We build small lift gates and stacking units for a large packaging-machine manufacturer, which reopens our prices every year. We need a gearmotor with a brake and a pinion, to raise a carriage on a vertical rack. Our cabinet holds only limit switches and self-holding reversing contactors. The carriage must stay put when power fails, and a motor that has tripped on heat must not restart by itself. The units stand indoors in dusty air, and nobody will lubricate them.

The unit bolts to our plate with four M6 bolts on a 64 mm square. Its output shaft passes through a 42 mm opening, centred 11 mm above the middle of that square. Our spares need a 12 h6 shaft end, 22 mm long, with a 4 mm key. The rack is module 2 and 20 mm wide, and its middle lies 30 mm in front of the mounting face. A six-core cable, 14 mm thick, arrives from the front.

The maker is a small-motor works. It keeps one casting alloy molten, and assembles by hand with a 10 kN bench press.

| Target | Value |
|---|---|
| Yearly volume | 6,000 |
| Supply | 100 V single phase, 50/60 Hz, 55 W at most |
| Motor power and ratio | 15 W, 100:1 |
| Rated output torque | 6.27 N m |
| Output speed at 60 Hz | 16.8 rpm |
| Carriage hung on the rack | 37 kg |
| Side load, middle of shaft end | 735 N |
| Holding, power off, brake worn | 3 times the carriage |
| Length behind mounting face | 200 mm at most |
| Width and height | 95 and 150 mm at most |
| Mass | 3 kg at most |
| Surrounding air | 0 to 40 °C |
| Price ex works | 110 euros, falling 2 % a year |

# The design

**What the carriage asks of the shaft**

The rack is module 2, so the pinion's tooth count sets the torque. With 17 teeth the pitch radius is 17 mm, and 37 kg × 9.81 × 0.017 m = 6.17 N m. Rack friction of 2 to 5 % would make that 6.3 to 6.5 N m, up to 4 % over the rating. I take 16 teeth, which ask 5.81 N m, or 6.1 N m with 5 % of friction. Below 17, a pinion without profile shift would be undercut, so the teeth are shifted outward by 0.2 mm, and the rack's reference line lies 16.2 mm from the shaft's axis. The tips are 36.4 mm across and pass the 42 mm opening.

At 16.8 rpm, 6.27 N m is 11.0 W. The gearing must therefore pass at least 11.0/15 = 73 % of the motor's power.

The shaft end stops 27 mm in front of the flange, but the rack's middle is at 30 mm. So 13 mm of the pinion's 20 mm face overhang the shaft, and a hub behind the teeth, 27 mm across to stay below their roots, takes most of the key, and the set screw. From the front bearing's middle, the lever is 38.5 mm to the teeth and 24.5 mm to the middle of the shaft end. By its moment at that bearing, 735 N there equals 735 × 24.5/38.5 = 468 N at the teeth. The carriage puts 363/cos 20° = 386 N on them.

**Motor, gears and brake: what loses**

| Choice | Option | Result |
|---|---|---|
| Motor | brushless with driver | needs electronics that the cabinet lacks and the price won't bear |
| | **capacitor induction motor** | reverses on contactors |
| Gears | worm, 100:1 | about 50 % efficient: 7.5 W against 11.0 W |
| | two helical stages, 10:1 each | last wheel, 120 teeth of module 0.8, has a 98 mm pitch circle; the limit is 95 mm |
| | **three helical stages, 5 × 5 × 4** | largest wheel 40.3 mm |
| Brake | on the output shaft | 17.4 N m needs 1,580 N of springs at 31.5 mm radius |
| | **on the rotor** | 0.174 N m needs 16 N |
| Body | separate gear case and motor frame | a second large casting and another outside joint |
| | **one housing, bracket inside** | one seam between flange and brake, 119 mm behind the flange |

The single housing serves the price. Its cost is access: the stator shuts the gearbox in, so the gears are greased for life and not repaired.

**Three shafts behind an offset output**

The stages are 9:45 and 11:55 teeth at module 0.5, then 12:48 at module 0.8. Pinions have positive profile shift and wheels negative, which thickens the small pinions' roots. The last mesh carries 6.27/0.01963 = 319 N.

The output shaft runs in a 6002 ball bearing and, 40.2 mm behind it, an HK 0808 needle bearing. The side load puts 735 × 24.5/40.2 = 448 N on the needle bearing. The last mesh adds up to 111 N. That makes 559 N, or a few per cent more with the mesh's thrust, against a static rating of 2,600 N. The front bearing takes about 735 + 448 + 230 = 1,413 N, half of the 6002's static rating. With 735 N on the shaft end, the shaft's weakest section is the front end of the wheel's keyseat. On a 12 mm seat, about 16.2 N m over 132 mm³ would be 123 MPa. In fatigue the keyseat's notch about doubles that, which would leave C45 a thin margin, and a break there drops the carriage, whatever the brake holds. So the wheel's seat is 14 mm, with a 5 mm key, and the shaft behind it 13.6 mm: 16.2 N m over 205 mm³ is 79 MPa. Under the carriage, which pulls farther out, the pinion's keyseat on the 12 mm shaft end is as weak: 386 N × 24 mm = 9.3 N m over 132 mm³ is 70 MPa, against 67 MPa at the wheel.

The first countershaft runs in 624 bearings and the second in 686. Each shaft has the same outer ring at both ends, 13 × 5 mm, so all four seats share one diameter.

The centre bracket closes the grease chamber. It also carries the rear gear bearings and the rotor's front bearing. A dowel clocks it, four M4 screws hold it, and a 65 × 1.5 O-ring seals its rim.

**A motor that stays tight in a hot frame**

The stack is 30 mm long, with a 40 mm bore and an air gap of 0.25 mm. Its ground rim measures 70.09 mm for a 70 mm bore. An 85 °C frame gains about 11 × 10⁻⁶ × 70 × 65 = 0.05 mm on the steel, so 0.04 mm of interference remains, or about 0.015 mm at the limits of the fits. Creep of the casting isn't counted, and needs a long hot test. Pressing in cold takes about 6 kN by estimate, within the bench press. The bore is 70.3 mm at its mouth, so the stack is pressed only along its own seat.

The gears ask 0.063 N m of the rotor without losses, and about 0.08 N m with meshes and seals. At 1680 rpm, 15 W is 0.085 N m. That margin is thin.

The rotor cage is cast in A380, because the works keeps one alloy molten. A380 conducts less than half as well as pure aluminium, so slip and rotor heat rise. The speed target allows only 6.7 % slip. This is the design's main risk: if the test fails, the cage needs a second melt.

**Holding the carriage with 44 N**

Three springs press an armature on a 68 × 58 mm lining. Each is squeezed 3.8 mm at about 3.85 N/mm, 44 N in all. At the worn gap of 0.8 mm, 39 N remains: 39 × 0.0315 × 0.35 = 0.43 N m. The carriage asks 0.058 N m.

A half-wave rectifier gives 100 × √2/π = 45 V, and the hot coil takes 0.22 A, or 10 W. By estimate it still pulls 48 N across the worn gap, to be tested. The lining sits on a fan disc. A self-locking M6 nut bears the spring thrust and sets the gap, while two set screws on flats carry the torque.

**How the pieces are made**

| Pieces | Material | Process |
|---|---|---|
| Housing, bracket, end shield, rear cover, fan disc | A380 | die-cast; seats machined, cover only drilled |
| Rotor cage | A380 | die-cast into the stack |
| Rotor shaft, countershafts, wheels | 16MnCr5 | turned, hobbed, case-hardened, ground |
| Output shaft; pinion | C45 | turned; shaft milled, its rear journal hardened and ground; pinion hobbed and broached |
| Laminations | M400-50A | stamped, rims ground in the stack |
| Slot liners, wedges, phase paper, label | PET | die-cut |
| Winding caps, bobbin, box base | PBT-GF30 V0 | moulded |
| Box lid | PC-ABS V0 | moulded |
| Brake yoke | S235 | turned, milled |
| Armature, bearing plate | DC01 | stamped |
| Lining | phenolic compound | pressed hot |
| Box gaskets; lid gasket | foam; EPDM | die-cut; moulded |

At 6,000 a year, dies for the castings and laminations are worth their cost. The castings ask for draft, even walls and blind cores where metal would gather. Bearings, seals, screws, capacitor, terminal block, protector and gland are bought.

**Wires, and no restart after a trip**

The box is 62 mm square and stands on the housing's flat top rib. The 37 mm capacitor and the wires above it set its height. The base is PBT-GF30 because it is clamped to the hot frame. The cable enters from the front through an M25 gland, and each core makes a loop, so the lid can be laid aside.

The thermal protector lies on the winding. The brake's rectifier takes its line from behind it, so a trip also applies the brake. One core takes that point to the host's contactor coils, which drop out and stay out. The earth core has its own screw in the housing.

**Order of assembly and service**

1. Press wheels and bearings on the gear shafts (the output wheel warmed, as cold it would take some 10 kN, all that the press has), mesh the three shafts in a nest, and lower them together into the warmed housing.
2. Add grease and the bracket, then run and leak-test the gearbox.
3. Press in the wound stator and draw its leads up.
4. Join rotor and end shield, turn the rotor's pinion into mesh, and screw the shield on.
5. Fit magnet, springs, armature and disc; set the gap with the nut; fit the cover.
6. Fit and wire the box, then add label, key and pinion.

In service, two screws free the cover, and the nut resets the brake's gap once the disc's set screws are eased. The carriage must be propped first, because the brake can't be trusted to hold it while nut and screws are loose.

**Check against the brief**

| Target | Verdict |
|---|---|
| Volume 6,000 | the tooling suits it; the hours of hand assembly are still to be counted |
| 100 V, 55 W | to be tested at 50 and 60 Hz; budget 15 W out, 30 W motor loss, 10 W brake. A cold brake coil takes 13.5 W, so the motor must lose under 26.5 W, or the coil be rewound |
| 15 W, 100:1 | ratio met; power to be tested with the A380 cage |
| 6.27 N m | gears met: about 850 MPa on the last mesh's flanks, against some 1,300 MPa for case-hardened teeth; motor to be tested, also starting with the carriage hanging |
| 16.8 rpm | to be tested; the cage's slip may miss it |
| 37 kg | not shown yet: it passes by 3 %, with a guessed 5 % for rack friction: 363 N × 0.016 m × 1.05 = 6.1 N m. With 16 teeth the carriage rises 6 % slower than with 17, and the rack sits 0.8 mm nearer the shaft. Friction is to be measured on the rack, since 8 % would use up the rating and call for fewer teeth |
| 735 N | met for the bearings; the shaft's fatigue life at both keyseats to be tested |
| Holding 3 times | brake met by calculation, 7 times when worn. But at 3 times the carriage the last mesh puts about 660 N on the second countershaft's front 686, whose static rating is about 440 N: it must be larger. The 6002 is at its limit; gears, output shaft and bearings to be tested at 3 times, which is far above their running load |
| Length 200 mm | met, 179 mm |
| Width, height | met, 82 and 132 mm |
| 3 kg | met by estimate: 2.3 kg, or up to 2.6 kg counted piece by piece |
| 0 to 40 °C | to be tested; the protector opens at 120 °C |
| Dust | to be tested: the gears are sealed, but only a shielded bearing parts the motor from the vented brake cover, and needs contact seals if dust passes |
| No lubrication | gearbox sealed with 25 g of grease, whose life an endurance run must show; dry wear of pinion and rack to be tested, and the pinion hardened if it wears |
| No restart after a trip | met with the host's self-holding contactors |
| Plate, shaft end, rack, cable | met: 6.5 mm holes on 64 mm, 35 mm boss in the 42 mm opening, 12 h6 × 22 mm with 4 mm key, 20 mm face centred at 30 mm, gland for 9 to 17 mm |
| 110 euros | not costed, nor is the 2 % yearly fall: both to be worked out before an offer; served by one housing, one casting alloy and no electronics beyond a rectifier |

One more weak spot: a jammed rack at the 8.8 N m peak puts 585 N on the teeth, above the 468 N that the side-load rating allows there. The host's limit switches prevent that only at the ends of travel, so gears and shaft must be tested in a stall between them before release.

design.py (build123d, millimetres) builds the pieces and their assembly, and ends with product, the parts list, where each made piece names the folder of its shop programs. Its other words: bodies: what moves as one, the first standing still; joins: how the copies of a body hold; joints: a tree, each at 0 in the pose drawn; after: joints that move first; stops: copies that meet at the end of a range; couples: gears, screws, belts and cables; springs: their two ends; cables: drawn only; order: each copy with the way it comes from, and how far; show: about six seconds of the product at work; stands: false if it is held, hung or bolted down; mounted: what a wall, door or bench holds; in_place: wound, tied or threaded where it sits; yearly: how many are made in a year; spec: the ratings, loads, sizes and flows of such a product; drives: what moves each axis; tools: tool points with their payload; tolerances: datums, sizes and fits that matter, by piece. Part 1 of 3:

FILE: design.py
"""Flange-mounted induction gearmotor: 100 V, 15 W, 100:1, with spring-applied brake, terminal box and spur pinion.

The motor's axis runs along +x from the flange face. Pieces on that axis are built along their own z,
with their x across the motor and their y up. Pieces of the terminal box are built upright.
"""
import math
from typing import NamedTuple

from build123d import *


def tan(degrees):
    return math.tan(math.radians(degrees))


def polar(radius, degrees):
    return radius * math.cos(math.radians(degrees)), radius * math.sin(math.radians(degrees))


class Gear(NamedTuple):
    """An involute gear of 20 degrees: normal module, helix (+ is right-handed), profile shift, face width, backlash."""
    module: float
    teeth: int
    helix: float
    shift: float
    width: float
    backlash: float

    @property
    def pitch_r(self):
        return self.module * self.teeth / 2 / math.cos(math.radians(self.helix))

    @property
    def tip_r(self):
        return self.pitch_r + self.module * (1 + self.shift)

    @property
    def root_r(self):
        return self.pitch_r - self.module * (1.25 - self.shift)

    @property
    def twist(self):
        """Degrees that the teeth turn in one millimetre of face."""
        return math.degrees(tan(self.helix) / self.pitch_r)


# ---------------------------------------------------------------- outside
AXIS_Z = 41
FLANGE, FLANGE_T, FLANGE_R = 76, 8, 2.5
MOUNT_PITCH, MOUNT_D = 64, 6.5  # four M6 bolts on a 64 square
BOSS_D, BOSS_H = 35, 3.5  # round the output shaft
OFFSET = 11  # output shaft above the motor's axis
BODY_D = 75
RIB_W, RIB_EDGE_R, RIB_ROOT_R = 48, 1.5, 3  # the flat ribs on top and underneath
BLEND_L, BLEND_H = 5.5, 3  # where the round body meets a flange
SEAM_X, RIM_X, END_X = 119, 129, 179  # housing to end shield, the cover's rim, the rear end
DRAFT, DEEP_DRAFT, CORE_DRAFT = 1.5, 0.9, 3
FLANGE_WAIST = FLANGE / 2 * (1 + tan(DEEP_DRAFT) / 2)  # on the die's parting
LABEL_X, LABEL_L, LABEL_ARC, LABEL_TURN, LABEL_T, LABEL_R = 42, 53, 52, 177, 0.2, 1
COVER, COVER_WALL, COVER_R, COVER_EDGE_R = 82, 1.6, 3.5, 2.5
COVER_TOP_W, COVER_SHOULDER, COVER_STEP, COVER_FOOT_W = 49, 27, 23, 52
COVER_SCREW_X, COVER_SCREW_ANGLES = 135, (222, 318)  # one on each side
PAD_R, PAD_L, PAD_W = 42, 12, 15  # flat seats under the cover's screws
VENT_W, VENT_PITCH, VENT_FIELD_R, VENT_ROWS = 3, 6.5, 24, 7  # air inlets in the cover's end
OUTLET_R, OUTLETS, OUTLET_ARC = 32.5, 8, 32  # the ring of slots by which the brake's cooling air leaves
STOP_RIBS, STOP_RIB_H, STOP_RIB_T = 4, 2.2, 1.4  # inside the cover, they bear on the end shield's back
CORNER_HOLE_D, CORNER_HOLE_AT = 5, (-29.5, 28.5)  # open in the end shield's near corner
BRAKE_LEAD_AT = (-CORNER_HOLE_AT[0], CORNER_HOLE_AT[1])  # its fellow on the far side passes the brake's cable

# ---------------------------------------------------------------- gear train: 5 x 5 x 4 = 100
PINION_1, WHEEL_1 = Gear(0.5, 9, 20, 0.4, 7.5, 0.03), Gear(0.5, 45, -20, -0.4, 6, 0.03)
PINION_2, WHEEL_2 = Gear(0.5, 11, -15, 0.35, 9.5, 0.03), Gear(0.5, 55, 15, -0.35, 8, 0.03)
PINION_3, WHEEL_3 = Gear(0.8, 12, 12, 0.35, 13.3, 0.04), Gear(0.8, 48, -12, -0.35, 12, 0.04)
CENTRES_1, CENTRES_2, CENTRES_3 = (p.pitch_r + w.pitch_r for p, w in ((PINION_1, WHEEL_1), (PINION_2, WHEEL_2), (PINION_3, WHEEL_3)))
ROTOR_AT, FIRST_AT, OUTPUT_AT = (0, 0), (0, -CENTRES_1), (0, OFFSET)
SPAN = OFFSET + CENTRES_1
RISE = (CENTRES_2**2 - CENTRES_3**2 + SPAN**2) / (2 * SPAN)
SECOND_AT = (math.sqrt(CENTRES_2**2 - RISE**2), RISE - CENTRES_1)
FRONT_WALL, PLATFORM_X, BRACKET_X = 4, 13, 44.5  # the gear chamber's floor, its bearing seats' face, its end
FIRST_BEARING, SECOND_BEARING = (4, 13, 5), (6, 13, 5)  # 624 and 686 at both ends of the countershafts
COUNTER_SEAT_D, COUNTER_SEAT_L = FIRST_BEARING[1:]  # H7, the same for both
SEAT_WALL, SEAT_EDGE, SEAT_RELIEF_D, SEAT_RELIEF = 2.5, 0.5, 10, 0.6  # the relief keeps the floor off the inner ring
THRUST_T, END_PLAY = 1, 0.2
PRESS, RUNNING, BEARING_FIT, RING_FIT = 0.03, 0.03, 0.008, 0.02  # on the diameter: a press fit, a running fit, k5 under a bearing, N7 round it
SMALL_PRESS, PIN_FIT, SMALL_BEARING_FIT = 0.02, 0.02, 0.004  # in the first wheel's small bore, round a dowel pin, k5 under a countershaft's bearing
LEAD_IN = 0.3
GEAR_FRONT, GEAR_REAR = 15.2, BRACKET_X - THRUST_T
WHEEL_1_X = GEAR_REAR - WHEEL_1.width
WHEEL_2_X = GEAR_FRONT + PINION_3.width
WHEEL_3_X = 15.6
PINION_1_X, PINION_2_X = WHEEL_1_X - 0.5, WHEEL_1_X - PINION_2.width
WHEEL_1_BORE, WHEEL_2_BORE, WHEEL_3_BORE = 4.5, 8, 14
FIRST_COLLAR_D, FIRST_NECK_D, SECOND_COLLAR_D, HOB_ROOM = 5.8, 4.75, 7.8, 7  # a neck lets the hob run out

# ---------------------------------------------------------------- output
SHAFT_D, SHAFT_L, SHOULDER_X = 12, 22, -5  # 12 h6 x 22 shaft end
KEY, KEY_L, KEYSEAT, KEYWAY = 4, 20, 2.5, 1.8  # DIN 6885 A 4 x 4
WHEEL_KEY, WHEEL_KEY_L, WHEEL_KEYSEAT, WHEEL_KEYWAY = 5, 10, 3, 2.3  # DIN 6885 A 5 x 5
KEYSEAT_FIT = 0.02  # P9
OUTPUT_BEARING, OUTPUT_SEAL = (15, 32, 9), (15, 25, 5)  # 6002 and its lip seal
# The rear journal takes 560 N at the rated loads; the needle bearing's static rating is 2600 N.
NEEDLE_BEARING, NEEDLE_PLAY, JOURNAL_FIT = (8, 12, 8), 0.02, 0.01  # HK 0808 on a hardened h5 journal
OUTPUT_BEARING_X = PLATFORM_X - OUTPUT_BEARING[2]
OUTPUT_SEAL_X, OUTPUT_HOLE_D, OUTPUT_COLLAR_D = -3, 22, 19
PINION = Gear(2, 16, 0, 0.1, 20, 0.1)
PINION_X, PINION_HUB_D, PINION_EDGE = -40, 27, 0.6
PINION_L = SHOULDER_X - PINION_X
PINION_SCREW_X = -13  # M5 set screw on the key
OUTPUT_TURN = 14

# ---------------------------------------------------------------- motor
STATOR_D, STATOR_BORE, AIR_GAP, STATOR_FIT = 70, 40, 0.25, 0.09
STATOR_STOCK = 0.15  # on the rim, ground off the welded stack, so that its fit stays tight in the hot housing
WELDS, WELD_GROOVE_D, WELD_GROOVE_R = 4, 2.4, 35.3  # grooves in the stack's back, behind teeth
STACK_X, LAMINATION, LAMINATIONS = 74, 0.5, 60
STACK_L = LAMINATION * LAMINATIONS
STATOR_SLOTS, TOOTH_W, SLOT_MOUTH, SLOT_LIP_R, SLOT_START_R, SLOT_END_R = 16, 3.4, 2, 20.8, 21.6, 30
SLOT_PITCH = 360 / STATOR_SLOTS
LINER_T, LINER_CUFF, WEDGE_T, WEDGE_W = 0.25, 2, 0.5, 4.6
# A coil's 290 turns fill 55% of its slot and 63% of its end turn.
COIL_SPAN, END_TURN_START, END_TURN_END, END_TURN_W, END_TURN_EDGE, COIL_NECK_W = 3, 4.5, 13.5, 4.4, 1.8, 8
MAIN_TURN_R, AUXILIARY_TURN_R = 29.2, 24.5
PAPER_R, PAPER_ARC, PAPER_W = AUXILIARY_TURN_R + END_TURN_W / 2, 357, END_TURN_END - END_TURN_START  # between the phases' end turns
CAP_INNER_R, CAP_HOLE_R, CAP_WALL, CAP_DRAFT, CAP_WINDOW_W, CAP_SILL = 31.5, 21, 1, 1, 22, 3.5  # insulates the end turns from the frame
PROTECTOR, PROTECTOR_AT = (15, 7, 3.8), (0, 27.3)  # on the upper rear end turn, in the cap's window
ROTOR_D, ROTOR_BORE, KNURL = STATOR_BORE - 2 * AIR_GAP, 10, 0.08
SKEW_NOTCH_D = 1.6  # in the bore, for the helical key of the stacking mandrel
ROTOR_STOCK = 0.25  # on the rim, ground off when the stack sits on its shaft
ROTOR_SLOTS, BAR_OUTER, BAR_INNER, SKEW = 22, (18.05, 1.45), (14.15, 0.9), 16  # a bar's round ends: from the axis, radius; a thin bridge closes each slot
RING_INNER_R, RING_OUTER_R, RING_L = 12.5, 19.6, 3
ROTOR_BEARING, ROTOR_SEAL = (8, 22, 7), (8, 18, 5)  # 608 and the lip seal toward the gears
ROTOR_SEAL_X, PRELOAD_X, FRONT_BEARING_X, REAR_BEARING_X = 54.5, 60, 61, 122
NECK_D, JOURNAL_X, ROTOR_COLLAR_D = 3.9, 54.8, 11.5
TAIL_D, TAIL_SHOULDER_X, TAIL_END_X, FLAT_L, FLAT_DEPTH = 7, 166, 176, 6, 0.4
TAIL_THREAD, TAIL_PITCH, THREAD_RELIEF_D, THREAD_RELIEF_L = 6, 1, 4.6, 1.6  # M6 for the nut that sets the brake's gap
PLATE_T, PLATE_D, PLATE_HOLE, EAR_W, EAR_R, EAR_CORNER, PLATE_SCREW_R, COLLAR_H = 2, 21.6, 16, 8, 20.5, 1.5, 16, 1.4

# ---------------------------------------------------------------- castings' insides
CORE_R = STATOR_D / 2 - 0.3  # the housing's bore as cast, at the seam
# The bore narrows in steps, each led in by an arc: the stator is pressed only along its own seat, and the O-ring touches only the bracket's.
ENTRY_D, ENTRY_X, RELIEF_BORE_D, RELIEF_BORE_X, RAMP_R = 70.3, 106, 69.4, 59, 10
BRACKET_D, BRACKET_L, BRACKET_WEB, BRACKET_RIM_R, BRACKET_LAND = 68, 10, 2.5, 31, 3.5
SLIP, PILOT_PLAY, ROOT_R = 0.04, 0.15, 0.6
O_RING, O_RING_X, GROOVE_W, GROOVE_DEPTH = (65, 1.5), BRACKET_X + 6.8, 2.1, 1.2
LOBE_CIRCLE_R, LOBE_R, LOBE_ANGLES = 29.5, 3.7, (24, 156, 216, 290, 186)
LOBE_CORE_R, LOBE_CORE_D, LOBE_CORE_DEPTH = 31.5, 4, 15
*BRACKET_SCREWS, DOWEL_AT = (polar(LOBE_CIRCLE_R, angle) for angle in LOBE_ANGLES)
# The dowel is pressed into a blind hole of the bracket, and clocks it before any journal or bearing reaches its seat.
DOWEL_D, DOWEL_L, DOWEL_SEAT, DOWEL_DEPTH, DOWEL_PLAY = 3, 16, 6, 11, 0.05
ROTOR_HOLE_D, HUB_R, RIB_T = 6.8, 14, 2
HUB_CORE_R, HUB_CORE_ANGLES, HUB_CORE_D, HUB_CORE_DEPTH = 9.3, (22, 160, 207), 4.6, 7.5  # blind holes thin the bracket's hub
SHIELD_SCREWS = [(x * 19.5, y * 33) for x in (1, -1) for y in (1, -1)]
TAP_DEPTH = 11.5
SPIGOT_L, SHIELD_ROOM_R, SHIELD_WEB, SHIELD_HUB_X, SHIELD_GAP, NOTCH_W = 3, 33, 2.5, 119.5, 0.3, 11
SHIELD_PAD_R, SHIELD_HOLE_D, RELIEF_D, RELIEF_DEPTH, SPIGOT_EDGE = 19, 11, 18, 0.8, 0.5
LUG_R, LUG_W, LUG_L = 31, 10, 11
CLEAR_M3, CLEAR_M4, COUNTERBORE_M3 = 3.4, 4.5, 6.2
PITCH = {3: 0.5, 4: 0.7, 5: 0.8}

# ---------------------------------------------------------------- brake
# Three springs give 44 N as set and 39 N at the worn gap of 0.8. At a radius of 31.5 that holds 0.48 and 0.43 N m with a friction of 0.35,
# and still 0.37 N m with 0.30. The hot coil (370 ampere-turns) pulls 48 N across the worn gap.
YOKE_X, YOKE_D, YOKE_BORE, YOKE_L, YOKE_BACK, YOKE_PILOT = 133, 61, 18, 15, 2.5, 2
POLE_D, POLE_T = 68, 2.5  # the outer pole widens into a flange
RESIDUAL_GAP = 0.1  # the outer pole stands back, so that remanence can't hold the armature
GROOVE_INNER_R, GROOVE_OUTER_R, POLE_CIRCLE_R = 18.5, 28.5, 14.2
YOKE_BOLTS, BRAKE_SPRINGS, GUIDE_PINS = ([polar(POLE_CIRCLE_R, first + 120 * k) for k in range(3)] for first in (90, 130, 50))
YOKE_BOLT_SEAT, YOKE_TAP_DEPTH = 6, 7
POCKET_D, POCKET_DEPTH, SPRING_D, SPRING_WIRE, SPRING_COILS, SPRING_FREE = 5.5, 12, 5, 0.7, 8, 16.2
PIN_D, PIN_L, PIN_DEPTH, PIN_PLAY = 3, 16, 9.5, 0.2  # the pins stand 2.3 higher than the free springs
BRAKE_GAP, ARMATURE_T = 0.4, 2.4
ARMATURE_X = YOKE_X + YOKE_L + BRAKE_GAP
BOBBIN_WALL, BOBBIN_L, BOBBIN_PLAY, BOBBIN_NOTCH, BOBBIN_NOTCH_R = 0.9, 12, 0.2, 3.8, 23
BRAKE_CABLE_D, YOKE_LEAD_D, YOKE_LEAD_Z = 3, 3.3, 8.5  # the cable leaves through the yoke's rim
BRAKE_LEAD_ANGLE = math.degrees(math.atan2(BRAKE_LEAD_AT[1], BRAKE_LEAD_AT[0]))
SLEEVE_HOLE, SLEEVE, SLEEVE_X = 4.8, (3, 5, 6), 126  # silicone tubes line its way through the end shield and the box's floor
LINING_OD, LINING_ID, LINING_T = 68, 58, 2
LINING_X = ARMATURE_X + ARMATURE_T
DISC_X = LINING_X + LINING_T
DISC_D, DISC_T, DISC_PILOT, DISC_HUB_D, DISC_L, DISC_SCREW_Z = 68.6, 2.2, 0.8, 17, 15, 11
DISH_INNER_R, DISH_OUTER_R, DISH_DEPTH = 7.5, 17, 3.5  # clears the guide pins until the lining is worn out
DISC_PILOT_R, FAN_SCREW_ANGLES = LINING_ID / 2 - 0.15, (0, 90)
VANES, VANE_T, VANE_H, VANE_R = 8, 1.8, 6, 32.5

# ---------------------------------------------------------------- terminal box: z from the top of the housing
BOX_X, BOX, BOX_R, BOX_WALL, BOX_DRAFT, PIN_DRAFT = 95.5, 62, 2.5, 2.4, 1, 0.6  # a square box
BOX_Z = AXIS_Z + FLANGE / 2
BOX_UNDERSIDE, BOX_SEAM, BOX_TOP = 5.5, 16, 52
BOX_FLOOR = BOX_UNDERSIDE + BOX_WALL
LID_SCREW_PITCH, COLUMN_R, LID_RECESS = 54, 4, 2.5
LID_SCREWS = [(x * LID_SCREW_PITCH / 2, y * LID_SCREW_PITCH / 2) for x in (1, -1) for y in (1, -1)]
LIP_T, LIP_H, LIP_PLAY, INSERT_HOLE = 1, 1.5, 0.2, 3.85
LID_GASKET_T, LID_GASKET_SEAT = 1.25, 1  # rubber on top of the lip, free and squeezed
FOOT_W, FOOT_R, FRONT_FOOT, REAR_FOOT = 41, 4, (-22, 16), (17, 20)  # a foot's middle and length
FOOT_SCREW_Y, WELL_FLOOR, FOOT_COLLAR_D = 12.5, 3, 7  # the screws clamp through collars, inside the gaskets
GASKET_T, GASKET_SEAT = 1.5, 1  # foam, free and squeezed
BOX_SCREWS = [(FRONT_FOOT[0], -FOOT_SCREW_Y), (REAR_FOOT[0], -FOOT_SCREW_Y), (REAR_FOOT[0], FOOT_SCREW_Y)]
EARTH_AT, EARTH_WINDOW = (FRONT_FOOT[0], FOOT_SCREW_Y), 9.6
LEAD_AT, LEAD_HOLE, LEAD_BORE, LEAD_COLLAR = (REAR_FOOT[0], 0), 9, 6.8, 3.6
BRAKE_ENTRY_AT = (19, 25.5)  # in the floor, beside the rear foot
POST_TOP, POST_D, POST_HOLE, POST_DEPTH = 14.2, 6, 2.4, 7.3
BLOCK_X, BLOCK_W, BLOCK_L, BLOCK_EAR, BLOCK_DECK, BLOCK_H = -7.5, 15, 53, 3, 7, 12
POLE_PITCH, POLE_ROWS, POLE_NAMES = 7.62, 8.4, ("reverse", "forward", "common", "line", "brake")
POLES = {name: (k - 2) * POLE_PITCH for k, name in enumerate(POLE_NAMES)}
BLOCK_SCREWS = [(BLOCK_X, side * 3 * POLE_PITCH) for side in (1, -1)]
CAPACITOR, CAPACITOR_AT, CAPACITOR_SCREW = (27, 18, 37), (14.3, -13.5), (4.8, -0.8)
BOARD, BOARD_T, BOARD_AT, BOARD_CORNER = (25, 22), 1.6, (14, 16.5), (13, 10.5)
BOARD_HOLES, BOARD_HOLE_D, BOARD_POST_D, BOARD_POST_HOLE = [(-9.5, -8), (-3, 8)], 2.4, 4.6, 1.8
BOARD_PADS = {"line": (-10, 9.3), "neutral": (-9.3, -3), "minus": (1.5, -7.75), "plus": (6.5, -7.75)}
SOCKET, SOCKET_FLOOR, PLUG, PLUG_KEY = (9.9, 5.75, 7), 2, (8.2, 4.1, 7.8), 0.8  # JST XH, three ways with the middle one empty
SOCKET_AT = (BOARD_AT[0] + (BOARD_PADS["minus"][0] + BOARD_PADS["plus"][0]) / 2, BOARD_AT[1] + BOARD_PADS["plus"][1] + 0.5)
BOARD_SCREWS = [(BOARD_AT[0] + x, BOARD_AT[1] + y) for x, y in BOARD_HOLES]
GLAND_Z, GLAND_D, GLAND_FLANGE, GLAND_L, GLAND_RIBS, CABLE_D = 34, 32, 7.5, 30, 36, 14
GLAND_THREAD, GLAND_STUB, GLAND_BORE, GLAND_HOLE, GLAND_AF, LOCKNUT_T, GLAND_SQUEEZE = 25, 8, 17.5, 25.4, 30, 4, 1  # M25 x 1.5
WASHER_M3, WASHER_M4, SPRING_WASHER_M3, SPRING_WASHER_M4, SEALING_WASHER, LUG_T = 0.5, 0.8, 1, 1.2, 1, 0.8

UP = (Align.CENTER, Align.CENTER, Align.MIN)
DOWN = (Align.CENTER, Align.CENTER, Align.MAX)


# ================================================================ sketches and profiles
def section(points):
    """Half a turned piece, from (radius, z) corners."""
    with BuildSketch(Plane.XZ) as half:
        Polygon(*points, align=None)
    return half.sketch


def ring_section(inner_d, outer_d, length, edge=0.0, z=0.0):
    """Half a plain ring, its four edges broken."""
    with BuildSketch(Plane.XZ) as half:
        with Locations(((inner_d + outer_d) / 4, z + length / 2)):
            Rectangle((outer_d - inner_d) / 2, length)
        if edge:
            chamfer(half.vertices(), edge)
    return half.sketch


def stepped(steps, edge=LEAD_IN):
    """The (radius, z) outline of a shaft from its (diameter, z of the step's end) steps, with a chamfer on each outer corner."""
    points, start = [], 0
    sizes = [0, *(d for d, _ in steps), 0]
    for before, (d, end), after in zip(sizes, steps, sizes[2:]):
        first, last = (min(edge, max(d - other, 0) / 4) for other in (before, after))
        points += [(d / 2 - first, start), (d / 2, start + first), (d / 2, end - last), (d / 2 - last, end)]
        start = end
    return [p for p, q in zip(points, [(0, 0), *points]) if math.dist(p, q) > 1e-6]


def shaft_section(steps, edge=LEAD_IN):
    return section([(0, 0), *stepped(steps, edge), (0, steps[-1][1])])


def hole_section(d, mouth, floor, edge=LEAD_IN):
    """Half a bore with its lead-in, from z = mouth to z = floor."""
    way = math.copysign(edge, floor - mouth)
    return section([(0, mouth), (d / 2 + edge, mouth), (d / 2, mouth + way), (d / 2, floor), (0, floor)])


def bore(d, mouth, floor, edge=LEAD_IN):
    with BuildPart() as tool:
        revolve(hole_section(d, mouth, floor, edge), Axis.Z)
    return tool.part


def ramp_length(wide_d, d):
    step = (wide_d - d) / 2
    return math.sqrt(step * (2 * RAMP_R - step))


def ramped_bore(wide_d, mouth, ramp, d, floor, edge=0.0):
    """A bore down from z = mouth that narrows in an arc from z = ramp, and runs on at d to z = floor."""
    wide, r, foot = wide_d / 2, d / 2, ramp - ramp_length(wide_d, d)
    with BuildPart() as tool:
        with BuildSketch(Plane.XZ):
            with BuildLine():
                Polyline((r, foot), (r, floor), (0, floor), (0, mouth), (wide + edge, mouth), *[(wide, mouth - edge)] * bool(edge), (wide, ramp))
                TangentArc((wide, ramp), (r, foot), tangent=(0, -1))
            make_face()
        revolve(axis=Axis.Z)
    return tool.part


def bearing_seat(mouth, floor):
    """For a countershaft's bearing: only the outer ring meets the floor."""
    with BuildPart() as tool:
        add([bore(COUNTER_SEAT_D, mouth, floor, SEAT_EDGE), bore(SEAT_RELIEF_D, mouth, floor + math.copysign(SEAT_RELIEF, floor - mouth))])
    return tool.part


def stepped_hole(d, depth, pilot_d, pilot_depth):
    """A tapped or reamed hole down from z = 0, with the drilled pilot that runs on below it."""
    with BuildPart() as tool:
        Cylinder(d / 2, depth, align=DOWN)
        Cylinder(pilot_d / 2, pilot_depth, align=DOWN)
    return tool.part


def tapped(d, depth):
    return stepped_hole(d, depth, d - PITCH[d], depth + 2 * PITCH[d])


def post(radius, root, top, draft=CORE_DRAFT):
    """A cast or moulded boss of that radius at its top, which widens toward its root."""
    with BuildPart() as boss:
        revolve(section([(0, root), (radius + abs(top - root) * tan(draft), root), (radius, top), (0, top)]), Axis.Z)
    return boss.part


def inside_corners(part, radii, heights):
    """The edges at which two faces meet in a sharp hollow, between those radii and heights."""
    normals = {}
    for face in part.faces():
        for edge in face.edges():
            normals.setdefault(edge, []).append(face.normal_at(edge @ 0.5))
    hollow = lambda edge, a, b: a.get_angle(b) > 20 and part.is_inside(edge @ 0.5 + (a - b).normalized() * 0.05)
    within = lambda p: radii[0] < math.hypot(p.X, p.Y) < radii[1] and heights[0] < p.Z < heights[1]
    return [edge for edge, pair in normals.items() if len(pair) == 2 and within(edge @ 0.5) and hollow(edge, *pair)]


def tooth_outline(gear):
    """The transverse section, with a tooth on +x."""
    pressure = math.atan(tan(20) / math.cos(math.radians(gear.helix)))
    base_r = gear.pitch_r * math.cos(pressure)
    involute = lambda angle: math.tan(angle) - angle
    at_base = (math.pi / 2 + 2 * gear.shift * tan(20)) / gear.teeth - gear.backlash / 2 / gear.pitch_r + involute(pressure)
    half = lambda r: math.degrees(at_base - involute(math.acos(min(base_r / r, 1))))
    foot_r, pitch = max(base_r, gear.root_r + 0.3 * gear.module), 360 / gear.teeth
    flank = [(r, half(r)) for r in (foot_r, 0.6 * foot_r + 0.4 * gear.tip_r, gear.tip_r)]
    root = (gear.root_r, min(half(foot_r) + math.degrees(0.1 * gear.module / gear.root_r), 0.45 * pitch))
    edges = []
    for k in range(gear.teeth):
        rise, fall = ([polar(r, k * pitch + side * a) for r, a in (root, *flank)] for side in (-1, 1))
        edges += [Edge.make_line(*rise[:2]), Edge.make_three_point_arc(*rise[1:]), Edge.make_three_point_arc(rise[3], polar(gear.tip_r, k * pitch), fall[3]),
                  Edge.make_three_point_arc(*fall[:0:-1]), Edge.make_line(fall[1], fall[0]), Edge.make_line(fall[0], polar(root[0], (k + 1) * pitch - root[1]))]
    return Face(Wire(edges))


def teeth(gear, z=0.0):
    """The toothed cylinder from z upward."""
    face = Pos(0, 0, z) * tooth_outline(gear)
    if not gear.helix:
        return Solid.extrude(face, (0, 0, gear.width))
    return Solid.extrude_linear_with_rotation(face, (0, 0, z), (0, 0, gear.width), gear.twist * gear.width)


def body_outline(z=0.0, inset=0.0):
    """The round body with its two flat ribs."""
    high, wide = FLANGE / 2 - inset, RIB_W / 2 - inset
    waist = wide + high * tan(DRAFT)
    with BuildSketch(Plane.XY.offset(z)) as outline:
        Circle(BODY_D / 2 - inset)
        Polygon((waist, 0), (wide, high), (-wide, high), (-waist, 0), (-wide, -high), (wide, -high), align=None)
        fillet(outline.vertices().filter_by(lambda v: abs(v.Y) > high - 0.1), RIB_EDGE_R)
        fillet(outline.vertices().filter_by(lambda v: wide < abs(v.Y) < high - 2 * RIB_EDGE_R), RIB_ROOT_R)
    return outline.sketch


def blend_section(z, way):
    """The hollow between the body and a flange's face at z; way is +1 if the body lies above it."""
    r = BODY_D / 2 - 0.2
    with BuildSketch(Plane.XZ) as half:
        with BuildLine():
            TangentArc((r, z + way * BLEND_L), (r + BLEND_H, z), tangent=(0, -way))
            Polyline((r + BLEND_H, z), (r - 1, z), (r - 1, z + way * BLEND_L), (r, z + way * BLEND_L))
        make_face()
    return half.sketch


def cover_outline(z, inset, outer_r=COVER_R, inner_r=1.5):
    """Chamfered above; below it steps in to the body's circle and follows the lower rib."""
    half, step, foot = COVER / 2 - inset, inset - COVER_STEP, COVER_FOOT_W / 2 - inset
    top, shoulder = COVER_TOP_W / 2 - inset * tan(20), COVER_SHOULDER - inset * tan(25)
    upper, lower = (math.sqrt(half**2 - step**2), step), (foot, -math.sqrt(half**2 - foot**2))
    left = lambda p: (-p[0], p[1])
    with BuildSketch(Plane.XY.offset(z)) as outline:
        with BuildLine():
            Polyline(left(upper), (-half, step), (-half, shoulder), (-top, half), (top, half), (half, shoulder), (half, step), upper)
            RadiusArc(upper, lower, half)
            Polyline(lower, (foot, -half), (-foot, -half), left(lower))
            RadiusArc(left(lower), left(upper), half)
        make_face()
        fillet(outline.vertices().filter_by(lambda v: math.hypot(v.X, v.Y) > half + 1), outer_r)
        fillet(outline.vertices().filter_by(lambda v: min(math.dist((abs(v.X), v.Y), p) for p in (upper, lower)) < 1e-4), inner_r)
    return outline.sketch


def cover_screw_seat(angle, z):
    """On the cover's drafted pad at z, with its own z pointing outward."""
    return Rot(0, 0, angle) * Pos(PAD_R - (COVER_SCREW_X - RIM_X) * tan(DRAFT), 0, z) * Rot(0, 90 - DRAFT, 0)


def on_top(point):
    """A place under the terminal box, in the housing's coordinates, with its own z pointing up."""
    return Pos(point[1], FLANGE / 2, BOX_X + point[0]) * Rot(-90, 0, 0)


def rounded(length, width, radius, at=(0, 0), z=0.0):
    with BuildSketch(Plane.XY.offset(z)) as outline:
        with Locations(at):
            RectangleRounded(length, width, radius)
    return outline.sketch


# ================================================================ castings
def core_r(x):
    return CORE_R - (SEAM_X - x) * tan(DEEP_DRAFT)


def lobe_outline(at, z, radius):
    """A boss round a screw, drawn out to the wall."""
    with BuildSketch(Plane.XY.offset(z)) as lobe:
        with Locations(Rot(0, 0, math.degrees(math.atan2(at[1], at[0]))) * Pos(LOBE_CIRCLE_R + radius, 0)):
            SlotOverall(4 * radius, 2 * radius)
    return lobe.sketch


def lobe_cores(stock=0.0):
    """Blind holes in the flange's face take the metal out of the roots of lobes and ribs."""
    with BuildPart() as pins:
        with Locations(*[polar(LOBE_CORE_R, angle) for angle in LOBE_ANGLES], *SHIELD_SCREWS):
            add(post(LOBE_CORE_D / 2, -stock, LOBE_CORE_DEPTH, 2.5))
    return pins.part


def housing_body(stock=0.0):
    """Flange, gear case and motor frame in one, before its bores are cut; stock lies on both end faces."""
    half, lean = FLANGE / 2, FLANGE_WAIST - FLANGE / 2
    with BuildPart() as room:
        revolve(section([(0, FRONT_WALL), (core_r(FRONT_WALL), FRONT_WALL), (core_r(SEAM_X + stock), SEAM_X + stock), (0, SEAM_X + stock)]), Axis.Z)
        fillet(room.edges().filter_by(GeomType.CIRCLE).sort_by(Axis.Z)[0], 1.5)
        between = tuple((a + b) / 2 for a, b in zip(FIRST_AT, SECOND_AT))
        for at, outside in ((OUTPUT_AT, OUTPUT_BEARING[1] + 1), (FIRST_AT, COUNTER_SEAT_D), (SECOND_AT, COUNTER_SEAT_D), (between, COUNTER_SEAT_D / 2)):
            with Locations(at):
                add(post(outside / 2 + SEAT_WALL, FRONT_WALL - 1, PLATFORM_X + stock), mode=Mode.SUBTRACT)
        # lobes for the centre bracket's screws and dowel
        for at in (*BRACKET_SCREWS, DOWEL_AT):
            extrude(lobe_outline(at, BRACKET_X + stock, LOBE_R), -BRACKET_X, taper=-1, mode=Mode.SUBTRACT)
    with BuildPart() as housing:
        with BuildSketch(Plane.YZ):
            Polygon((-half, -stock), (half, -stock), (half, FLANGE_T - lean), (0, FLANGE_T + lean), (-half, FLANGE_T - lean), align=None)
        extrude(amount=FLANGE, both=True)
        revolve(blend_section(FLANGE_T - 2 * lean, 1), Axis.Z)
        with BuildSketch(Plane.XY.offset(-1)) as flange:
            Polygon((half + lean, 0), (half - lean, half), (lean - half, half), (-half - lean, 0), (lean - half, -half), (half - lean, -half), align=None)
            fillet(flange.vertices().filter_by(lambda v: abs(v.Y) > 1), FLANGE_R)
        extrude(amount=3 * FLANGE_T, mode=Mode.INTERSECT)
        extrude(body_outline(), SEAM_X + stock, dir=(0, 0, 1))
        with Locations(OUTPUT_AT):
            add(post(BOSS_D / 2 - BOSS_H * tan(CORE_DRAFT), 0, -BOSS_H))
        add(room.part, mode=Mode.SUBTRACT)
        fillet(inside_corners(housing.part, (0, CORE_R), (1, BRACKET_X - 1)), ROOT_R)
        add(lobe_cores(stock), mode=Mode.SUBTRACT)
    return housing.part


def make_housing():
    with BuildPart() as housing:
        add(housing_body())
        add(ramped_bore(ENTRY_D, SEAM_X, ENTRY_X, STATOR_D, STACK_X, LEAD_IN), mode=Mode.SUBTRACT)
        add(ramped_bore(RELIEF_BORE_D, STACK_X, RELIEF_BORE_X, BRACKET_D, BRACKET_X), mode=Mode.SUBTRACT)
        with Locations(OUTPUT_AT):
            add(bore(OUTPUT_BEARING[1] - RING_FIT, PLATFORM_X, OUTPUT_BEARING_X), mode=Mode.SUBTRACT)
            add(bore(OUTPUT_SEAL[1], -BOSS_H, OUTPUT_SEAL_X + OUTPUT_SEAL[2]), mode=Mode.SUBTRACT)
            Cylinder(OUTPUT_HOLE_D / 2, 4 * BOSS_H, mode=Mode.SUBTRACT)
        with Locations(FIRST_AT, SECOND_AT):
            add(bearing_seat(PLATFORM_X, PLATFORM_X - COUNTER_SEAT_L), mode=Mode.SUBTRACT)
        with GridLocations(MOUNT_PITCH, MOUNT_PITCH, 2, 2):
            Cylinder(MOUNT_D / 2, FLANGE_T + 1, align=UP, mode=Mode.SUBTRACT)
        with Locations(*[(*at, BRACKET_X) for at in BRACKET_SCREWS], *[(*at, SEAM_X) for at in SHIELD_SCREWS]):
            add(tapped(4, TAP_DEPTH), mode=Mode.SUBTRACT)
        with Locations((*DOWEL_AT, BRACKET_X)):
            add(bore(DOWEL_D + DOWEL_PLAY, 0, -DOWEL_DEPTH, SEAT_EDGE), mode=Mode.SUBTRACT)
        for at, d in (*((at, 3) for at in BOX_SCREWS), (EARTH_AT, 4), (LEAD_AT, LEAD_HOLE)):
            with Locations(on_top(at)):
                Cylinder(d / 2, 8, align=DOWN, mode=Mode.SUBTRACT)
    return housing.part


BRACKET_HUB_L = FRONT_BEARING_X + ROTOR_BEARING[2] - BRACKET_X
NEEDLE_SEAT_L, REAR_SEAT_L = NEEDLE_BEARING[2] + END_PLAY, COUNTER_SEAT_L + END_PLAY
BRACKET_SEATS = ((OUTPUT_AT, NEEDLE_BEARING[1], NEEDLE_SEAT_L), *((at, COUNTER_SEAT_D, REAR_SEAT_L + SEAT_RELIEF) for at in (FIRST_AT, SECOND_AT)))


def bracket_outside():
    """The rim's (radius, z) outline: a land that leads it in, then the spigot with the O-ring's groove."""
    r, groove = (BRACKET_D - SLIP) / 2, O_RING_X - BRACKET_X
    land, floor = r - 0.2, BRACKET_D / 2 - GROOVE_DEPTH
    return [(land - LEAD_IN, 0), (land, LEAD_IN), (land, BRACKET_LAND), (r, BRACKET_LAND + 0.6), (r, groove - GROOVE_W / 2), (floor, groove - GROOVE_W / 2),
            (floor, groove + GROOVE_W / 2), (r, groove + GROOVE_W / 2), (r, BRACKET_L - LEAD_IN), (r - LEAD_IN, BRACKET_L)]


def bracket_inside():
    """The hub's (radius, z) outline from its mouth inward: bearing seat, seal seat, the pinion's way."""
    bearing, seal, preload, floor = ROTOR_BEARING[1] / 2, ROTOR_SEAL[1] / 2, PRELOAD_X - BRACKET_X, ROTOR_SEAL_X - BRACKET_X
    return [(bearing + 0.5, BRACKET_HUB_L), (bearing, BRACKET_HUB_L - 0.5), (bearing, preload), (seal + LEAD_IN, preload), (seal, preload - LEAD_IN),
            (seal, floor), (ROTOR_HOLE_D / 2, floor), (ROTOR_HOLE_D / 2, 0)]


def hub_cores(stock=0.0):
    with BuildPart() as pins:
        with Locations(*[polar(HUB_CORE_R, angle) for angle in HUB_CORE_ANGLES]):
            add(post(HUB_CORE_D / 2, -stock, HUB_CORE_DEPTH))
    return pins.part


def bracket_body(outside, stock=0.0):
    """Web, rim, hub, bosses and ribs within that outside outline."""
    rim, hub = BRACKET_L + stock, BRACKET_HUB_L + stock
    with BuildPart() as bracket:
        revolve(section([(0, -stock), *outside, (BRACKET_RIM_R, rim), (BRACKET_RIM_R - 0.5, BRACKET_WEB + 1), (BRACKET_RIM_R - 1.5, BRACKET_WEB),
                         (HUB_R + 1.6, BRACKET_WEB), (HUB_R + 0.6, BRACKET_WEB + 1), (HUB_R, hub), (0, hub)]), Axis.Z)
        with BuildPart(mode=Mode.PRIVATE) as bosses:
            for at in (*BRACKET_SCREWS, DOWEL_AT):
                extrude(lobe_outline(at, 1, LOBE_R + 0.7), rim - 1, taper=CORE_DRAFT)
            Cylinder(BRACKET_RIM_R + 1, 2 * rim, align=UP, mode=Mode.INTERSECT)
        add(bosses.part)
        with BuildSketch(Plane.XY.offset(1)):
            with PolarLocations((HUB_R + BRACKET_RIM_R) / 2, 4, start_angle=65, angular_range=360):
                Rectangle(BRACKET_RIM_R - HUB_R + 2, RIB_T + 0.6)
        extrude(amount=BRACKET_L - 4, taper=CORE_DRAFT)
        fillet(inside_corners(bracket.part, (0, BRACKET_RIM_R + 0.5), (1, rim)), ROOT_R)
        for at, d, depth in BRACKET_SEATS:
            with Locations(at):
                add(post(d / 2 + SEAT_WALL, 1, depth + 2.2))
    return bracket.part


def make_centre_bracket():
    with BuildPart() as bracket:
        add(bracket_body(bracket_outside()))
        add(hub_cores(), mode=Mode.SUBTRACT)
        revolve(section([(0, BRACKET_HUB_L), *bracket_inside(), (0, 0)]), Axis.Z, mode=Mode.SUBTRACT)
        with Locations(FIRST_AT, SECOND_AT):
            add(bearing_seat(0, REAR_SEAT_L), mode=Mode.SUBTRACT)
        with Locations(OUTPUT_AT):
            add(bore(NEEDLE_BEARING[1] - RING_FIT, 0, NEEDLE_SEAT_L), mode=Mode.SUBTRACT)
        with Locations(*BRACKET_SCREWS):
            Cylinder(CLEAR_M4 / 2, BRACKET_L, align=UP, mode=Mode.SUBTRACT)
        with Locations(DOWEL_AT):
            add([bore(DOWEL_D - PIN_FIT, 0, DOWEL_SEAT), bore(DOWEL_D - 0.2, 0, DOWEL_SEAT + 0.6)], mode=Mode.SUBTRACT)
    return bracket.part


SHIELD_L, SHIELD_BACK, SHIELD_PAD = RIM_X - SEAM_X, RIM_X - SEAM_X + SHIELD_WEB, YOKE_X - SEAM_X
SHIELD_SEAT = REAR_BEARING_X + ROTOR_BEARING[2] - SEAM_X
SHIELD_FLANGE = COVER / 2 - COVER_WALL - SHIELD_GAP
EAR_FLOOR = REAR_BEARING_X - SEAM_X + 0.15  # the plate bears on the ring, even on the narrowest
PLATE_SCREWS, PLATE_SCREW_SEAT = [(PLATE_SCREW_R, 0), (-PLATE_SCREW_R, 0)], SHIELD_PAD - 3.8


def shield_body(stock=0.0):
    """The end shield before its seats are cut; stock lies on spigot, joint face and brake seat."""
    inset, hub = COVER_WALL + SHIELD_GAP, SHIELD_HUB_X - SEAM_X
    spigot_r, pilot_r = (ENTRY_D - SLIP) / 2 + stock, (YOKE_BORE - PILOT_PLAY) / 2 + stock
    flange = lambda z: cover_outline(z, inset + abs(z - SHIELD_L) * tan(DRAFT), COVER_R - 1, 2.5)
    with BuildPart() as blend:
        revolve(blend_section(SHIELD_L, -1), Axis.Z)
        loft([flange(SHIELD_L - BLEND_L - 1), flange(SHIELD_L)], ruled=True, mode=Mode.INTERSECT)
    with BuildPart() as lugs:
        with BuildSketch(Plane.XY.offset(SHIELD_L)):
            with Locations(*[Rot(0, 0, angle) * Pos(LUG_R + 6, 0) for angle in COVER_SCREW_ANGLES]):
                RectangleRounded(12, LUG_W, 1.5)
        extrude(amount=LUG_L, taper=2)
        add(post(COVER / 2 - COVER_WALL - 0.03 - LUG_L * tan(DRAFT), SHIELD_L, SHIELD_L + LUG_L, DRAFT), mode=Mode.INTERSECT)
    with BuildPart() as shield:
        loft([body_outline(-stock, (SHIELD_L + stock) * tan(DRAFT)), body_outline(SHIELD_L)], ruled=True)
        loft([flange(SHIELD_L), flange(SHIELD_BACK)], ruled=True)
        add([blend.part, lugs.part])
        for at, radius in (((0, 0), SHIELD_PAD_R), *((at, LOBE_R + 0.8) for at in PLATE_SCREWS)):
            with Locations(at):
                add(post(radius, SHIELD_BACK - 1, SHIELD_PAD + stock))
        add(post(pilot_r, SHIELD_PAD, SHIELD_PAD + YOKE_PILOT, CORE_DRAFT if stock else 0))
        add(post(spigot_r, 1, -SPIGOT_L, DRAFT if stock else 0))
        revolve(section([(0, -SPIGOT_L), (SHIELD_ROOM_R, -SPIGOT_L), (SHIELD_ROOM_R - 0.6, SHIELD_L - 1), (SHIELD_ROOM_R - 1.6, SHIELD_L), (0, SHIELD_L)]), Axis.Z, mode=Mode.SUBTRACT)
        # the leads rise through a notch in the spigot
        with BuildSketch():
            with Locations((0, SHIELD_ROOM_R)):
                Rectangle(NOTCH_W, 8)
        extrude(amount=-SPIGOT_L, taper=-CORE_DRAFT, mode=Mode.SUBTRACT)
        # bearing hub, with lobes for the brake's bolts and the bearing plate's ears
        add(post(HUB_R, SHIELD_L + 1, hub))
        with Locations(*YOKE_BOLTS):
            add(post(LOBE_R, SHIELD_L + 1, hub))
        with Locations(*PLATE_SCREWS):
            add(post(LOBE_R + 0.3 - stock * tan(CORE_DRAFT), SHIELD_L + 1, EAR_FLOOR - stock))
        fillet(inside_corners(shield.part, (0, SHIELD_ROOM_R - 5), (SHIELD_L - 0.1, SHIELD_L + 0.1)), ROOT_R)
    return shield.part


def make_end_shield():
    spigot_r = (ENTRY_D - SLIP) / 2
    with BuildPart() as shield:
        add(shield_body())
        revolve(section([(spigot_r - SPIGOT_EDGE, -SPIGOT_L), (spigot_r + 1, -SPIGOT_L), (spigot_r + 1, 1 + SPIGOT_EDGE - SPIGOT_L)]), Axis.Z, mode=Mode.SUBTRACT)
        add(bore(ROTOR_BEARING[1], SHIELD_HUB_X - SEAM_X, SHIELD_SEAT), mode=Mode.SUBTRACT)
        Cylinder(RELIEF_D / 2, SHIELD_SEAT + RELIEF_DEPTH, align=UP, mode=Mode.SUBTRACT)
        Cylinder(SHIELD_HOLE_D / 2, SHIELD_PAD + YOKE_PILOT, align=UP, mode=Mode.SUBTRACT)
        Box(2 * EAR_R + 4, EAR_W + 0.4, EAR_FLOOR, align=UP, mode=Mode.SUBTRACT)
        with Locations(*[(*at, SHIELD_PAD) for at in PLATE_SCREWS]):
            CounterBoreHole(CLEAR_M3 / 2, COUNTERBORE_M3 / 2, SHIELD_PAD - PLATE_SCREW_SEAT, SHIELD_PAD)
        with Locations(*[(*at, SHIELD_PAD) for at in YOKE_BOLTS]):
            add(tapped(3, YOKE_TAP_DEPTH), mode=Mode.SUBTRACT)
        for places, d in ((SHIELD_SCREWS, CLEAR_M4), ([CORNER_HOLE_AT], CORNER_HOLE_D), ([BRAKE_LEAD_AT], SLEEVE_HOLE)):
            with Locations(*places):
                Cylinder(d / 2, SHIELD_BACK, align=UP, mode=Mode.SUBTRACT)
        with Locations(*[cover_screw_seat(angle, COVER_SCREW_X - SEAM_X) for angle in COVER_SCREW_ANGLES]):
            Cylinder(4 / 2, PAD_R - LUG_R + 1, align=DOWN, mode=Mode.SUBTRACT)
    return shield.part


COVER_L = END_X - RIM_X


def cover_room(grow=0.0):
    depth = COVER_L - COVER_WALL
    with BuildPart() as room:
        loft([cover_outline(z, COVER_WALL - grow + z * tan(DRAFT), COVER_R - COVER_WALL, 2.5) for z in (0, depth + grow)], ruled=True)
        fillet(room.faces().sort_by(Axis.Z)[-1].edges(), 1)
        # ribs stop the cover where its holes meet the lugs' threads
        with BuildSketch(Plane.XY.offset(SHIELD_WEB)):
            with PolarLocations(COVER / 2 - COVER_WALL, STOP_RIBS):
                RectangleRounded(2 * STOP_RIB_H, STOP_RIB_T, 0.5)
        extrude(amount=COVER_L, taper=-DRAFT, mode=Mode.SUBTRACT)
    return room.part


def cover_skin():
    with BuildPart() as skin:
        loft([cover_outline(z, z * tan(DRAFT)) for z in (0, COVER_L)], ruled=True)
        fillet(skin.faces().sort_by(Axis.Z)[-1].edges(), COVER_EDGE_R)
        for angle in COVER_SCREW_ANGLES:
            with BuildSketch(Plane.XZ.rotated((0, 0, angle))):
                Polygon((PAD_R - 4, 0), (PAD_R, 0), (PAD_R - PAD_L * tan(DRAFT), PAD_L), (PAD_R - 4, PAD_L), align=None)
            extrude(amount=PAD_W / 2, both=True)
    return skin.part


def cover_vents():
    with BuildPart() as vents:
        with BuildSketch(Plane.XY.offset(COVER_L - COVER_WALL)):
            for row in range(VENT_ROWS):
                y = (row - (VENT_ROWS - 1) / 2) * VENT_PITCH
                length = math.sqrt(VENT_FIELD_R**2 - y**2) - 2
                with Locations((2 + length / 2, y), (-2 - length / 2, y)):
                    SlotOverall(length, VENT_W)
            for k in range(OUTLETS):
                SlotArc(Edge.make_three_point_arc(*(polar(OUTLET_R, (k + 0.5) * 360 / OUTLETS + side * OUTLET_ARC / 2) for side in (-1, 0, 1))), VENT_W)
        extrude(amount=COVER_WALL + 1, taper=-CORE_DRAFT)
    return vents.part


def make_rear_cover():
    with BuildPart() as cover:
        add(cover_skin())
        add([cover_room(), cover_vents()], mode=Mode.SUBTRACT)
        with Locations(*[cover_screw_seat(angle, COVER_SCREW_X - RIM_X) for angle in COVER_SCREW_ANGLES]):
            Cylinder(CLEAR_M4 / 2, 10, mode=Mode.SUBTRACT)
    return cover.part


def make_label():
    with BuildPart() as label:
        revolve(ring_section(BODY_D, BODY_D + 2 * LABEL_T, LABEL_L), Axis.Z, LABEL_ARC)
        fillet(label.edges().filter_by(lambda edge: edge.length < 2 * LABEL_T), LABEL_R)
    return label.part


# ================================================================ shafts and gears
def from_start(start, steps):
    return [(d, end - start) for d, end in steps]


OUTPUT_X, COUNTER_X = SHOULDER_X - SHAFT_L, PLATFORM_X - COUNTER_SEAT_L
OUTPUT_STEPS = from_start(OUTPUT_X, [
    (SHAFT_D - 0.01, SHOULDER_X), (OUTPUT_BEARING[0] + BEARING_FIT, PLATFORM_X), (OUTPUT_COLLAR_D, WHEEL_3_X), (WHEEL_3_BORE + PRESS, WHEEL_3_X + WHEEL_3.width),
    (WHEEL_3_BORE - 0.4, GEAR_REAR - END_PLAY), (NEEDLE_BEARING[0] - JOURNAL_FIT, BRACKET_X + NEEDLE_BEARING[2] - END_PLAY)])
KEYSEATS = [  # middle, length, width, the floor's distance from the axis
    (SHAFT_L / 2, KEY_L, KEY, SHAFT_D / 2 - KEYSEAT),
    (WHEEL_3_X + WHEEL_3.width / 2 - OUTPUT_X, WHEEL_KEY_L, WHEEL_KEY, WHEEL_3_BORE / 2 - WHEEL_KEYSEAT)]
FIRST_STEPS = from_start(COUNTER_X, [
    (FIRST_BEARING[0] + SMALL_BEARING_FIT, PLATFORM_X), (FIRST_COLLAR_D, PINION_2_X - HOB_ROOM), (FIRST_NECK_D, PINION_2_X), (2 * PINION_2.tip_r, WHEEL_1_X),
    (WHEEL_1_BORE + SMALL_PRESS, GEAR_REAR - 0.2), (FIRST_BEARING[0] + SMALL_BEARING_FIT, BRACKET_X + COUNTER_SEAT_L)])
SECOND_STEPS = from_start(COUNTER_X, [
    (SECOND_BEARING[0] + SMALL_BEARING_FIT, PLATFORM_X), (SECOND_COLLAR_D, GEAR_FRONT), (2 * PINION_3.tip_r, WHEEL_2_X), (WHEEL_2_BORE + PRESS, WHEEL_2_X + WHEEL_2.width),
    (SECOND_COLLAR_D, BRACKET_X), (SECOND_BEARING[0] + SMALL_BEARING_FIT, BRACKET_X + COUNTER_SEAT_L)])
ROTOR_STEPS = from_start(PINION_1_X, [
    (2 * PINION_1.tip_r, PINION_1_X + PINION_1.width), (NECK_D, PINION_1_X + PINION_1.width + HOB_ROOM), (2 * PINION_1.tip_r, JOURNAL_X),
    (ROTOR_BEARING[0] + BEARING_FIT, FRONT_BEARING_X + ROTOR_BEARING[2]), (ROTOR_COLLAR_D, STACK_X), (ROTOR_BORE + KNURL, STACK_X + STACK_L), (ROTOR_BORE - 0.3, REAR_BEARING_X),
    (ROTOR_BEARING[0] + BEARING_FIT, REAR_BEARING_X + ROTOR_BEARING[2] + 1), (TAIL_D - RUNNING, TAIL_SHOULDER_X),
    (THREAD_RELIEF_D, TAIL_SHOULDER_X + THREAD_RELIEF_L), (TAIL_THREAD, TAIL_END_X)])


def blank_section(gear, bore_d, z=0.0, edge=LEAD_IN):
    """A gear's blank; it passes the tips, so that only its chamfers cut the teeth."""
    r, b, top = gear.tip_r, bore_d / 2, z + gear.width
    inside = [(b + edge, top), (b, top - edge), (b, z + edge), (b + edge, z)] if bore_d else [(0, top), (0, z)]
    return section([(r - edge, z), (r + 0.1, z + edge + 0.1), (r + 0.1, top - edge - 0.1), (r - edge, top), *inside])


def pinion_shaft(steps, gear, z):
    """A turned shaft with its pinion cut on it from z upward."""
    outline = stepped(steps)
    before, behind = [p for p in outline if p[1] < z + 1e-6][:-1], [p for p in outline if p[1] > z + gear.width - 1e-6][1:]
    with BuildPart() as shaft:
        add(teeth(gear, z))
        revolve(blank_section(gear, 0, z), Axis.Z, mode=Mode.INTERSECT)
        for points in filter(None, (before, behind)):
            revolve(section([(0, points[0][1]), *points, (0, points[-1][1])]), Axis.Z)
    return shaft.part

def make_rotor_shaft():
    with BuildPart() as shaft:
        add(pinion_shaft(ROTOR_STEPS, PINION_1, 0))
        # flats for the fan disc's set screws
        with Locations((0, 0, TAIL_SHOULDER_X - FLAT_L - PINION_1_X)):
            with PolarLocations(TAIL_D / 2 - FLAT_DEPTH, 2, angular_range=180):
                Box(2, TAIL_D, FLAT_L, align=(Align.MIN, Align.CENTER, Align.MIN), mode=Mode.SUBTRACT)
    return shaft.part


def make_first_countershaft():
    return pinion_shaft(FIRST_STEPS, PINION_2, PINION_2_X - COUNTER_X)


def make_second_countershaft():
    return pinion_shaft(SECOND_STEPS, PINION_3, GEAR_FRONT - COUNTER_X)


def make_output_shaft():
    with BuildPart() as shaft:
        revolve(shaft_section(OUTPUT_STEPS, 0.5), Axis.Z)
        for middle, length, width, floor in KEYSEATS:
            with BuildSketch(Plane.YZ.offset(floor)):
                with Locations((0, middle)):
                    SlotOverall(length, width - KEYSEAT_FIT, rotation=90)
            extrude(amount=width, mode=Mode.SUBTRACT)
    return shaft.part


def wheel(gear, bore_d):
    with BuildPart() as toothed:
        add(teeth(gear))
        revolve(blank_section(gear, bore_d), Axis.Z, mode=Mode.INTERSECT)
    return toothed.part


def keyway(length, bore_d=SHAFT_D, width=KEY, depth=KEYWAY):
    with BuildPart() as slot:
        Box(bore_d / 2 + depth, width, length, align=(Align.MIN, Align.CENTER, Align.MIN))
    return slot.part


def make_first_wheel():
    return wheel(WHEEL_1, WHEEL_1_BORE)


def make_second_wheel():
    return wheel(WHEEL_2, WHEEL_2_BORE)


def make_output_wheel():
    with BuildPart() as keyed:
        add(wheel(WHEEL_3, WHEEL_3_BORE))
        add(keyway(WHEEL_3.width, WHEEL_3_BORE, WHEEL_KEY, WHEEL_KEYWAY), mode=Mode.SUBTRACT)
    return keyed.part


def make_pinion():
    hub, b, edge = PINION_HUB_D / 2, SHAFT_D / 2, PINION_EDGE
    with BuildPart() as pinion:
        add(teeth(PINION))
        revolve(blank_section(PINION, 0, edge=edge), Axis.Z, mode=Mode.INTERSECT)
        revolve(section([(0, PINION.width), (hub, PINION.width), (hub, PINION_L - edge), (hub - edge, PINION_L), (0, PINION_L)]), Axis.Z)
        revolve(section([(0, 0), (b + edge, 0), (b, edge), (b, PINION_L - LEAD_IN), (b + LEAD_IN, PINION_L), (0, PINION_L)]), Axis.Z, mode=Mode.SUBTRACT)
        add(keyway(PINION_L), mode=Mode.SUBTRACT)
        with Locations(Pos(b + KEYWAY - 1, 0, PINION_SCREW_X - PINION_X) * Rot(0, 90, 0)):
            Cylinder(5 / 2, hub, align=UP, mode=Mode.SUBTRACT)
    return pinion.part


# ================================================================ motor
SLOT_LEAN = SLOT_PITCH / 2
SLOT_CENTRE = (SLOT_END_R + TOOTH_W / 2) / (1 + math.sin(math.radians(SLOT_LEAN)))
SLOT_R = SLOT_END_R - SLOT_CENTRE


def slot_side(start, inset=0.0):
    """A stator slot on +x: where its upper side begins, and where it meets the round bottom."""
    dx, dy = polar(SLOT_R - inset, 90 + SLOT_LEAN)
    return (start, dy - (SLOT_CENTRE + dx - start) * tan(SLOT_LEAN)), (SLOT_CENTRE + dx, dy)


def slot_outline(start, inset=0.0, z=0.0, mouth=False):
    (x0, y0), (x1, y1) = slot_side(start, inset)
    neck = [(SLOT_LIP_R, -SLOT_MOUTH / 2), (STATOR_BORE / 2 - 1, -SLOT_MOUTH / 2), (STATOR_BORE / 2 - 1, SLOT_MOUTH / 2), (SLOT_LIP_R, SLOT_MOUTH / 2)]
    with BuildSketch(Plane.XY.offset(z)) as slot:
        with BuildLine():
            Polyline((x1, -y1), (x0, -y0), *(neck if mouth else []), (x0, y0), (x1, y1))
            ThreePointArc((x1, y1), (SLOT_END_R - inset, 0), (x1, -y1))
        make_face()
    return slot.sketch


def make_stator_lamination():
    slot = slot_outline(SLOT_START_R, mouth=True)
    with BuildPart() as lamination:
        with BuildSketch():
            Circle((STATOR_D + STATOR_FIT) / 2)
            Circle(STATOR_BORE / 2, mode=Mode.SUBTRACT)
            with PolarLocations(WELD_GROOVE_R, WELDS, start_angle=SLOT_LEAN):
                Circle(WELD_GROOVE_D / 2, mode=Mode.SUBTRACT)
            with PolarLocations(0, STATOR_SLOTS):
                add(slot, mode=Mode.SUBTRACT)
        extrude(amount=LAMINATION)
    return lamination.part


def make_slot_liner():
    with BuildPart() as liner:
        extrude(slot_outline(SLOT_START_R + 0.1), STACK_L + 2 * LINER_CUFF, dir=(0, 0, 1))
        extrude(slot_outline(SLOT_START_R, LINER_T), STACK_L + 2 * LINER_CUFF, dir=(0, 0, 1), mode=Mode.SUBTRACT)
    return liner.part


def make_slot_wedge():
    with BuildPart() as wedge:
        Box(STACK_L + 2 * LINER_CUFF, WEDGE_W, WEDGE_T, align=UP)
    return wedge.part
